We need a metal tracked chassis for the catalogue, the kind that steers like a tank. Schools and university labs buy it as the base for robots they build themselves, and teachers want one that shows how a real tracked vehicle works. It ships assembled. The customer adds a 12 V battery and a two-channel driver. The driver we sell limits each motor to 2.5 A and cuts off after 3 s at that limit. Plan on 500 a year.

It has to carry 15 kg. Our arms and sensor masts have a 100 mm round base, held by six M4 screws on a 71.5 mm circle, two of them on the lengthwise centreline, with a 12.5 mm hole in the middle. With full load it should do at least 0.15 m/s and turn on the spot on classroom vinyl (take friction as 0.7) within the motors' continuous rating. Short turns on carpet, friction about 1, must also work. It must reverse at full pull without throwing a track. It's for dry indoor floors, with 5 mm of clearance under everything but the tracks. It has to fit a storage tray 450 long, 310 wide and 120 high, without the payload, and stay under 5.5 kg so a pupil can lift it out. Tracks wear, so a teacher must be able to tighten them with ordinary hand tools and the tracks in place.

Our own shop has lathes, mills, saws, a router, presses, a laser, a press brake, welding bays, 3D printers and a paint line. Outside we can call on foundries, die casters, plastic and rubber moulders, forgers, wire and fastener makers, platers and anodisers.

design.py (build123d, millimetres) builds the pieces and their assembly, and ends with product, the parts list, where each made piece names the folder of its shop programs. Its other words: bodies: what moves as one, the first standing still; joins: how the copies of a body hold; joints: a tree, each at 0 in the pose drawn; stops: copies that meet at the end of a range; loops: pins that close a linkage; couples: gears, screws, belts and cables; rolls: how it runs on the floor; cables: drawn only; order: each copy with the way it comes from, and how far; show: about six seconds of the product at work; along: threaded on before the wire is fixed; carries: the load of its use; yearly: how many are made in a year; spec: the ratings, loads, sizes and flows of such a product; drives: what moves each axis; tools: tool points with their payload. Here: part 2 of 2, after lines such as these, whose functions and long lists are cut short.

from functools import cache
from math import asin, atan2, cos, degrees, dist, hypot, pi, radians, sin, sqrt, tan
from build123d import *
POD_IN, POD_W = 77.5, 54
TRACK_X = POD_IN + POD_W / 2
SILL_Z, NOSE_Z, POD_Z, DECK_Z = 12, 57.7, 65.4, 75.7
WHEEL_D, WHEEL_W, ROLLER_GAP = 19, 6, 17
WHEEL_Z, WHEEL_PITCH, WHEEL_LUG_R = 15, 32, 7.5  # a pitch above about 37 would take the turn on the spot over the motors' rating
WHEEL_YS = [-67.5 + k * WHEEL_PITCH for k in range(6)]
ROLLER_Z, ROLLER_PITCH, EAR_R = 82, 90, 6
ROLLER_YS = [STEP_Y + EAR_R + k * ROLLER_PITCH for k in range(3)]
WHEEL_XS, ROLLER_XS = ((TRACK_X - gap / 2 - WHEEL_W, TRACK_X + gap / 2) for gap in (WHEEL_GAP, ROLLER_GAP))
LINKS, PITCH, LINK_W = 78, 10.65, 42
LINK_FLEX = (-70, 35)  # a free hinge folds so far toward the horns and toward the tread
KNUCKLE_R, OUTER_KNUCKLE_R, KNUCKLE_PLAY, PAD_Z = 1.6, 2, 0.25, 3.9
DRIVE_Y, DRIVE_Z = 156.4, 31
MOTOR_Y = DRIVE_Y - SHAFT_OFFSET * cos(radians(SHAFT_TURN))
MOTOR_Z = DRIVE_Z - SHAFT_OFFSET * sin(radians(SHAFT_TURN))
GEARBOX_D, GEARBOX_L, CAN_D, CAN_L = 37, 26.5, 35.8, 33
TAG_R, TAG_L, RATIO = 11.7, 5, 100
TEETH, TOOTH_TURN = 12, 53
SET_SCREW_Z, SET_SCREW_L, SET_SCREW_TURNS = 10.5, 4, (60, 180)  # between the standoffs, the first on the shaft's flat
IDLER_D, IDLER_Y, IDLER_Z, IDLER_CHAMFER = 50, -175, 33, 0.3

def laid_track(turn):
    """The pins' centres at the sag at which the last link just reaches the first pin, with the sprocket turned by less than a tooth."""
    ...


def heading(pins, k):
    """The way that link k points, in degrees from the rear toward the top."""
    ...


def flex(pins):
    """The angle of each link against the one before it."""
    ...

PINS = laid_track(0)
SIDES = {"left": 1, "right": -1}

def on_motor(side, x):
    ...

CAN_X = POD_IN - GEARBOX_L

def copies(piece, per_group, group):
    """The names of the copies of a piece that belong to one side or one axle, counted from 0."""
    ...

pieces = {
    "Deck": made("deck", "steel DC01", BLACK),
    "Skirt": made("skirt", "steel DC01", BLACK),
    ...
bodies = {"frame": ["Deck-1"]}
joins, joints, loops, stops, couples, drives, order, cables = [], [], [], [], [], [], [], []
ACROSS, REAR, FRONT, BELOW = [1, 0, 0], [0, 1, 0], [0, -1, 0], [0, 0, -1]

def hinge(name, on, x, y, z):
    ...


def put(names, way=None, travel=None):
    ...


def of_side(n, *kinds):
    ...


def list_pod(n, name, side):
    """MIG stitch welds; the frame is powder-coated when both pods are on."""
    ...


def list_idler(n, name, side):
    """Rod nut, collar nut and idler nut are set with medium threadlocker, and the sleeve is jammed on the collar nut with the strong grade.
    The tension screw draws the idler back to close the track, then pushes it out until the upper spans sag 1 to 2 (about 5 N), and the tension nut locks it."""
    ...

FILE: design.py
def list_wheels(n, name, side):
    """The wheel axles end flush with their nuts, so these are set with medium threadlocker as well."""
    out, back = [side, 0, 0], [-side, 0, 0]
    for kind, word, xs, ys, z in (("Road wheel", "wheel", WHEEL_XS, WHEEL_YS, WHEEL_Z), ("Top roller", "roller", ROLLER_XS, ROLLER_YS, ROLLER_Z)):
        for k, tyre in enumerate(copies(kind, 2 * len(ys), n)):
            body = f"{name} {word} {k // 2 + 1} {('inner', 'outer')[k % 2]}"
            bodies[body] = [tyre]
            joints.append(hinge(body, "frame", side * (xs[k % 2] + WHEEL_W / 2), ys[k // 2], z))
    count = len(WHEEL_YS)
    for k in range(count * n, count * (n + 1)):
        inner, outer = (list(pair) for pair in zip(copies("Road wheel", 2, k), copies("Wheel inner ring", 2, k)))
        sleeve, middle, end, axle, lock = (copies(kind, 1, k) for kind in ("Wheel sleeve", "Wheel mid spacer", "Wheel side spacer", "Wheel axle", "Wheel nut"))
        joins.append([*end, *sleeve, "press"])
        order.extend([{"group": f"road wheel {k + 1}", "steps": [put(sleeve), *[put(names, out, 30) for names in (inner, middle, outer, end)]]},
                      put([f"@road wheel {k + 1}"], BELOW, 25), put(axle, out, 65), put(lock, back, 15)])
    count = len(ROLLER_YS)
    for k in range(count * n, count * (n + 1)):
        inner, outer = (list(pair) for pair in zip(copies("Top roller", 2, k), copies("Roller inner ring", 2, k)))
        stack = (outer, [f"Roller mid spacer-{k + 1}"], inner, [f"Roller side spacer-{k + 1}"])
        order.extend([{"group": f"top roller {k + 1}", "steps": [put([f"Roller axle-{k + 1}"]), *[put(names, back, 55) for names in stack]]}, put([f"@top roller {k + 1}"], out, 70)])
    order.append(put(copies("Roller nut", count, n), back, 15))


def list_drive(n, name, side):
    """Motor screws, disc screws and set screws go in with medium threadlocker."""
    out, back = [side, 0, 0], [-side, 0, 0]
    drive, rotor, screws, grubs = f"{name} drive", f"{name} rotor", copies("Disc screw", 6, n), copies("Set screw", 2, n)
    bodies[drive] = of_side(n, "Output shaft", "Hub", "Inner disc", "Outer disc", "Hub washer", "Hub lock washer", "Hub screw") + copies("Standoff", 3, n) + screws + grubs
    bodies[rotor] = of_side(n, "Motor rotor")
    joints.extend([hinge(drive, "frame", side * POD_IN, DRIVE_Y, DRIVE_Z), hinge(rotor, "frame", side * (CAN_X - CAN_L / 2), MOTOR_Y, MOTOR_Z)])
    couples.append({"follows": rotor, "drive": drive, "ratio": -RATIO, "between": of_side(n, "Motor rotor", "Output shaft"), "unit": True})
    drives.append({"joint": drive, "by": of_side(n, "Motor can", "Motor rotor"), "rated": 0.85, "peak": 1.5, "speed": 600})  # at 1.5 A, and at the driver's limit of 2.5 A
    order.extend([
        put(of_side(n, "Gearbox", "Output bush", "Output shaft", "Motor can", "Motor rotor"), back, 25), put(copies("Motor screw", 6, n), out, 15),
        {"group": f"{name} sprocket", "steps": [
            put(of_side(n, "Outer disc")), put(copies("Standoff", 3, n), back, 10), put(screws[3:], out, 15), put(of_side(n, "Inner disc"), back, 10), put(screws[:3], back, 15),
            put(of_side(n, "Hub"), back, 45), *[put(of_side(n, kind), out, 20) for kind in ("Hub washer", "Hub lock washer", "Hub screw")]]},
        put([f"@{name} sprocket"], out, 30),
        *[put([grub], [0, cos(radians(TOOTH_TURN + side * turn)), sin(radians(TOOTH_TURN + side * turn))], 10) for grub, turn in zip(grubs, SET_SCREW_TURNS)]])


GROUND_LINK, GROUND_RUN = 19, (-3 * PITCH, 12 * PITCH)


def link_body(name, k):
    return f"{name} track" if k % LINKS == GROUND_LINK else f"{name} link {k % LINKS + 1}"


def list_track(n, name, side):
    links, pins, drawn = copies("Track link", LINKS, n), copies("Track pin", LINKS, n), flex(PINS)
    for k in [*range(GROUND_LINK, LINKS), *range(GROUND_LINK)]:
        joint = hinge(link_body(name, k), link_body(name, k - 1), side * TRACK_X, *PINS[k])
        bodies[joint["moves"]] = [links[k], pins[k]]
        if k == GROUND_LINK:
            joints.append({**joint, "type": "slide", "on": "frame", "axis": REAR, "range": GROUND_RUN})
            loops.append({"between": [joint["on"], joint["moves"]], "at": joint["at"], "axis": ACROSS})
        else:
            joints.append({**joint, "range": [end - drawn[k] for end in LINK_FLEX], "limp": True})
    joins.extend([pin, link, "press"] for pin, link in zip(pins, links))
    couples.append({"follows": f"{name} track", "drive": f"{name} drive", "ratio": TEETH * PITCH / 360, "between": [links[1], *of_side(n, "Outer disc")]})
    order.extend(put([link], [0, -sin(radians(heading(PINS, k))), cos(radians(heading(PINS, k)))], 12) for k, link in enumerate(links))
    order.append(put(pins, [side, 0, 0], 50))


joins.extend([skirt_copy, "Deck-1", "weld"] for skirt_copy in copies("Skirt", 2, 0))
order.extend([put(["Deck-1"]), put(copies("Skirt", 2, 0), BELOW, 30)])
for stage in (list_pod, list_idler, list_wheels, list_drive, list_track):
    for number, (side_name, sign) in enumerate(SIDES.items()):
        stage(number, side_name, sign)

# Electrics. The chassis is sold without battery, driver, fuse or stop switch, so its four leads end bare over the deck.
#   Supply: the buyer's 12 V battery, 3 A rated and 5 A at peak, through a 7.5 A fuse and a stop switch ahead of two H-bridges.
#   Left motor and right motor: one 6 A H-bridge each, which limits the current to 2.5 A and cuts off after 3 s at that limit, and behind it a 2 A
#   time-lag fuse, which opens within 10 s on an unlimited stall of 5.5 A. Each has one red and one black 0.75 mm2 lead, soldered to its tags.
#   No brake, encoder, sensor or fan.
LEAD_D, CORE_D, BARE_L = 2.2, 1.2, 5
LEAD_LOOPS = {  # the line between the two leads of a motor: point, direction
    1: [((2, 163, 50), (0.1, 0, 1)), ((16, 159, 73), (1, -0.3, 0.6)), ((36, 142, 75), (0.4, -1, -0.1)), ((36, 106, 78), (-0.4, -1, 0.2)), ((23, 85, 82), (-0.6, -1, 0.2))],
    -1: [((-1, 136, 30), (0.5, -1, 0.4)), ((20, 116, 51), (0, -1, 0.3)), ((5, 101, 56), (-1, -0.1, 0.1)), ((-15, 123, 59), (-0.1, 1, 0.2)), ((-10, 157, 69), (0.2, 1, 0.3)),
         ((7, 177, 70), (1, 0, 0)), ((32, 155, 63), (0.5, -1, -0.1)), ((42, 115, 67), (0, -1, 0.2)), ((27, 78, 80), (-1, -0.9, 0.3)), ((12, 70, 86), (-1, -0.4, 0.5))]}


def beside(way):
    """From the line between two leads to one of them."""
    return Vector(way).cross(Vector(0, 0.4, -1).cross(Vector(way))).normalized() * 0.6 * LEAD_D


for sign, loop in LEAD_LOOPS.items():
    for pole, colour in ((1, "#c8102e plastic"), (-1, "black plastic")):
        tag = (on_motor(sign, CAN_X - CAN_L - TAG_L) * Pos(-pole * TAG_R, 0, 0)).position
        through = [(tuple(tag), (-sign, 0, 0)), *[(tuple(Vector(at) + beside(way) * pole), way) for at, way in loop]]
        end, way = through[-1]
        bare = [(end, way), (tuple(Vector(end) + Vector(way).normalized() * BARE_L), way)]
        cables.extend({"d": d, "finish": finish, "through": [["frame", *point] for point in points]} for d, finish, points in ((LEAD_D, colour, through), (CORE_D, "copper", bare)))

STEPS = 8


def running(name, step):
    """All joints of one side when its track has run so many steps forward."""
    whole, part = divmod(step, STEPS)
    pins = laid_track(part * 360 / TEETH / STEPS)
    pins, run = [pins[(k - whole) % LINKS] for k in range(LINKS)], step * PITCH / STEPS
    move = {link_body(name, k): now - drawn for k, (now, drawn) in enumerate(zip(flex(pins), flex(PINS))) if k != GROUND_LINK}
    move |= {body: degrees(2 * run / WHEEL_D) for body in bodies if body.startswith((f"{name} wheel", f"{name} roller"))}
    move |= {f"{name} drive": step * 360 / TEETH / STEPS, f"{name} idler": degrees(run / (IDLER_D / 2 + KNUCKLE_R))}
    return {joint: round(value, 3) for joint, value in move.items()}


course = [*range(1, TEETH * STEPS), *range(TEETH * STEPS, -1, -1)]
show = [{"move": running("left", step) | running("right", step) | {"roll": step * PITCH / STEPS}, "seconds": 6 / len(course), "steady": True} for step in course]

product = {
    "name": "Tracked robot chassis",
    "yearly": 500,
    "pieces": pieces, "bodies": bodies, "joins": joins, "joints": joints, "loops": loops, "stops": stops, "couples": couples,
    "drives": drives, "cables": cables, "order": order, "show": show,
    "rolls": {"along": FRONT, "wheels": []},
    "tools": [{"on": "Deck-1", "at": [0, 0, DECK_Z], "payload_kg": 15}],
    "carries": [{"on": ["Deck-1"], "newtons": 147}],
    "spec": {"grams": 5050, "volts": 12, "loads": [{"on": "Idler-1", "newtons": 150, "way": REAR}]},  # both runs pull on the idler in reverse at peak torque
}
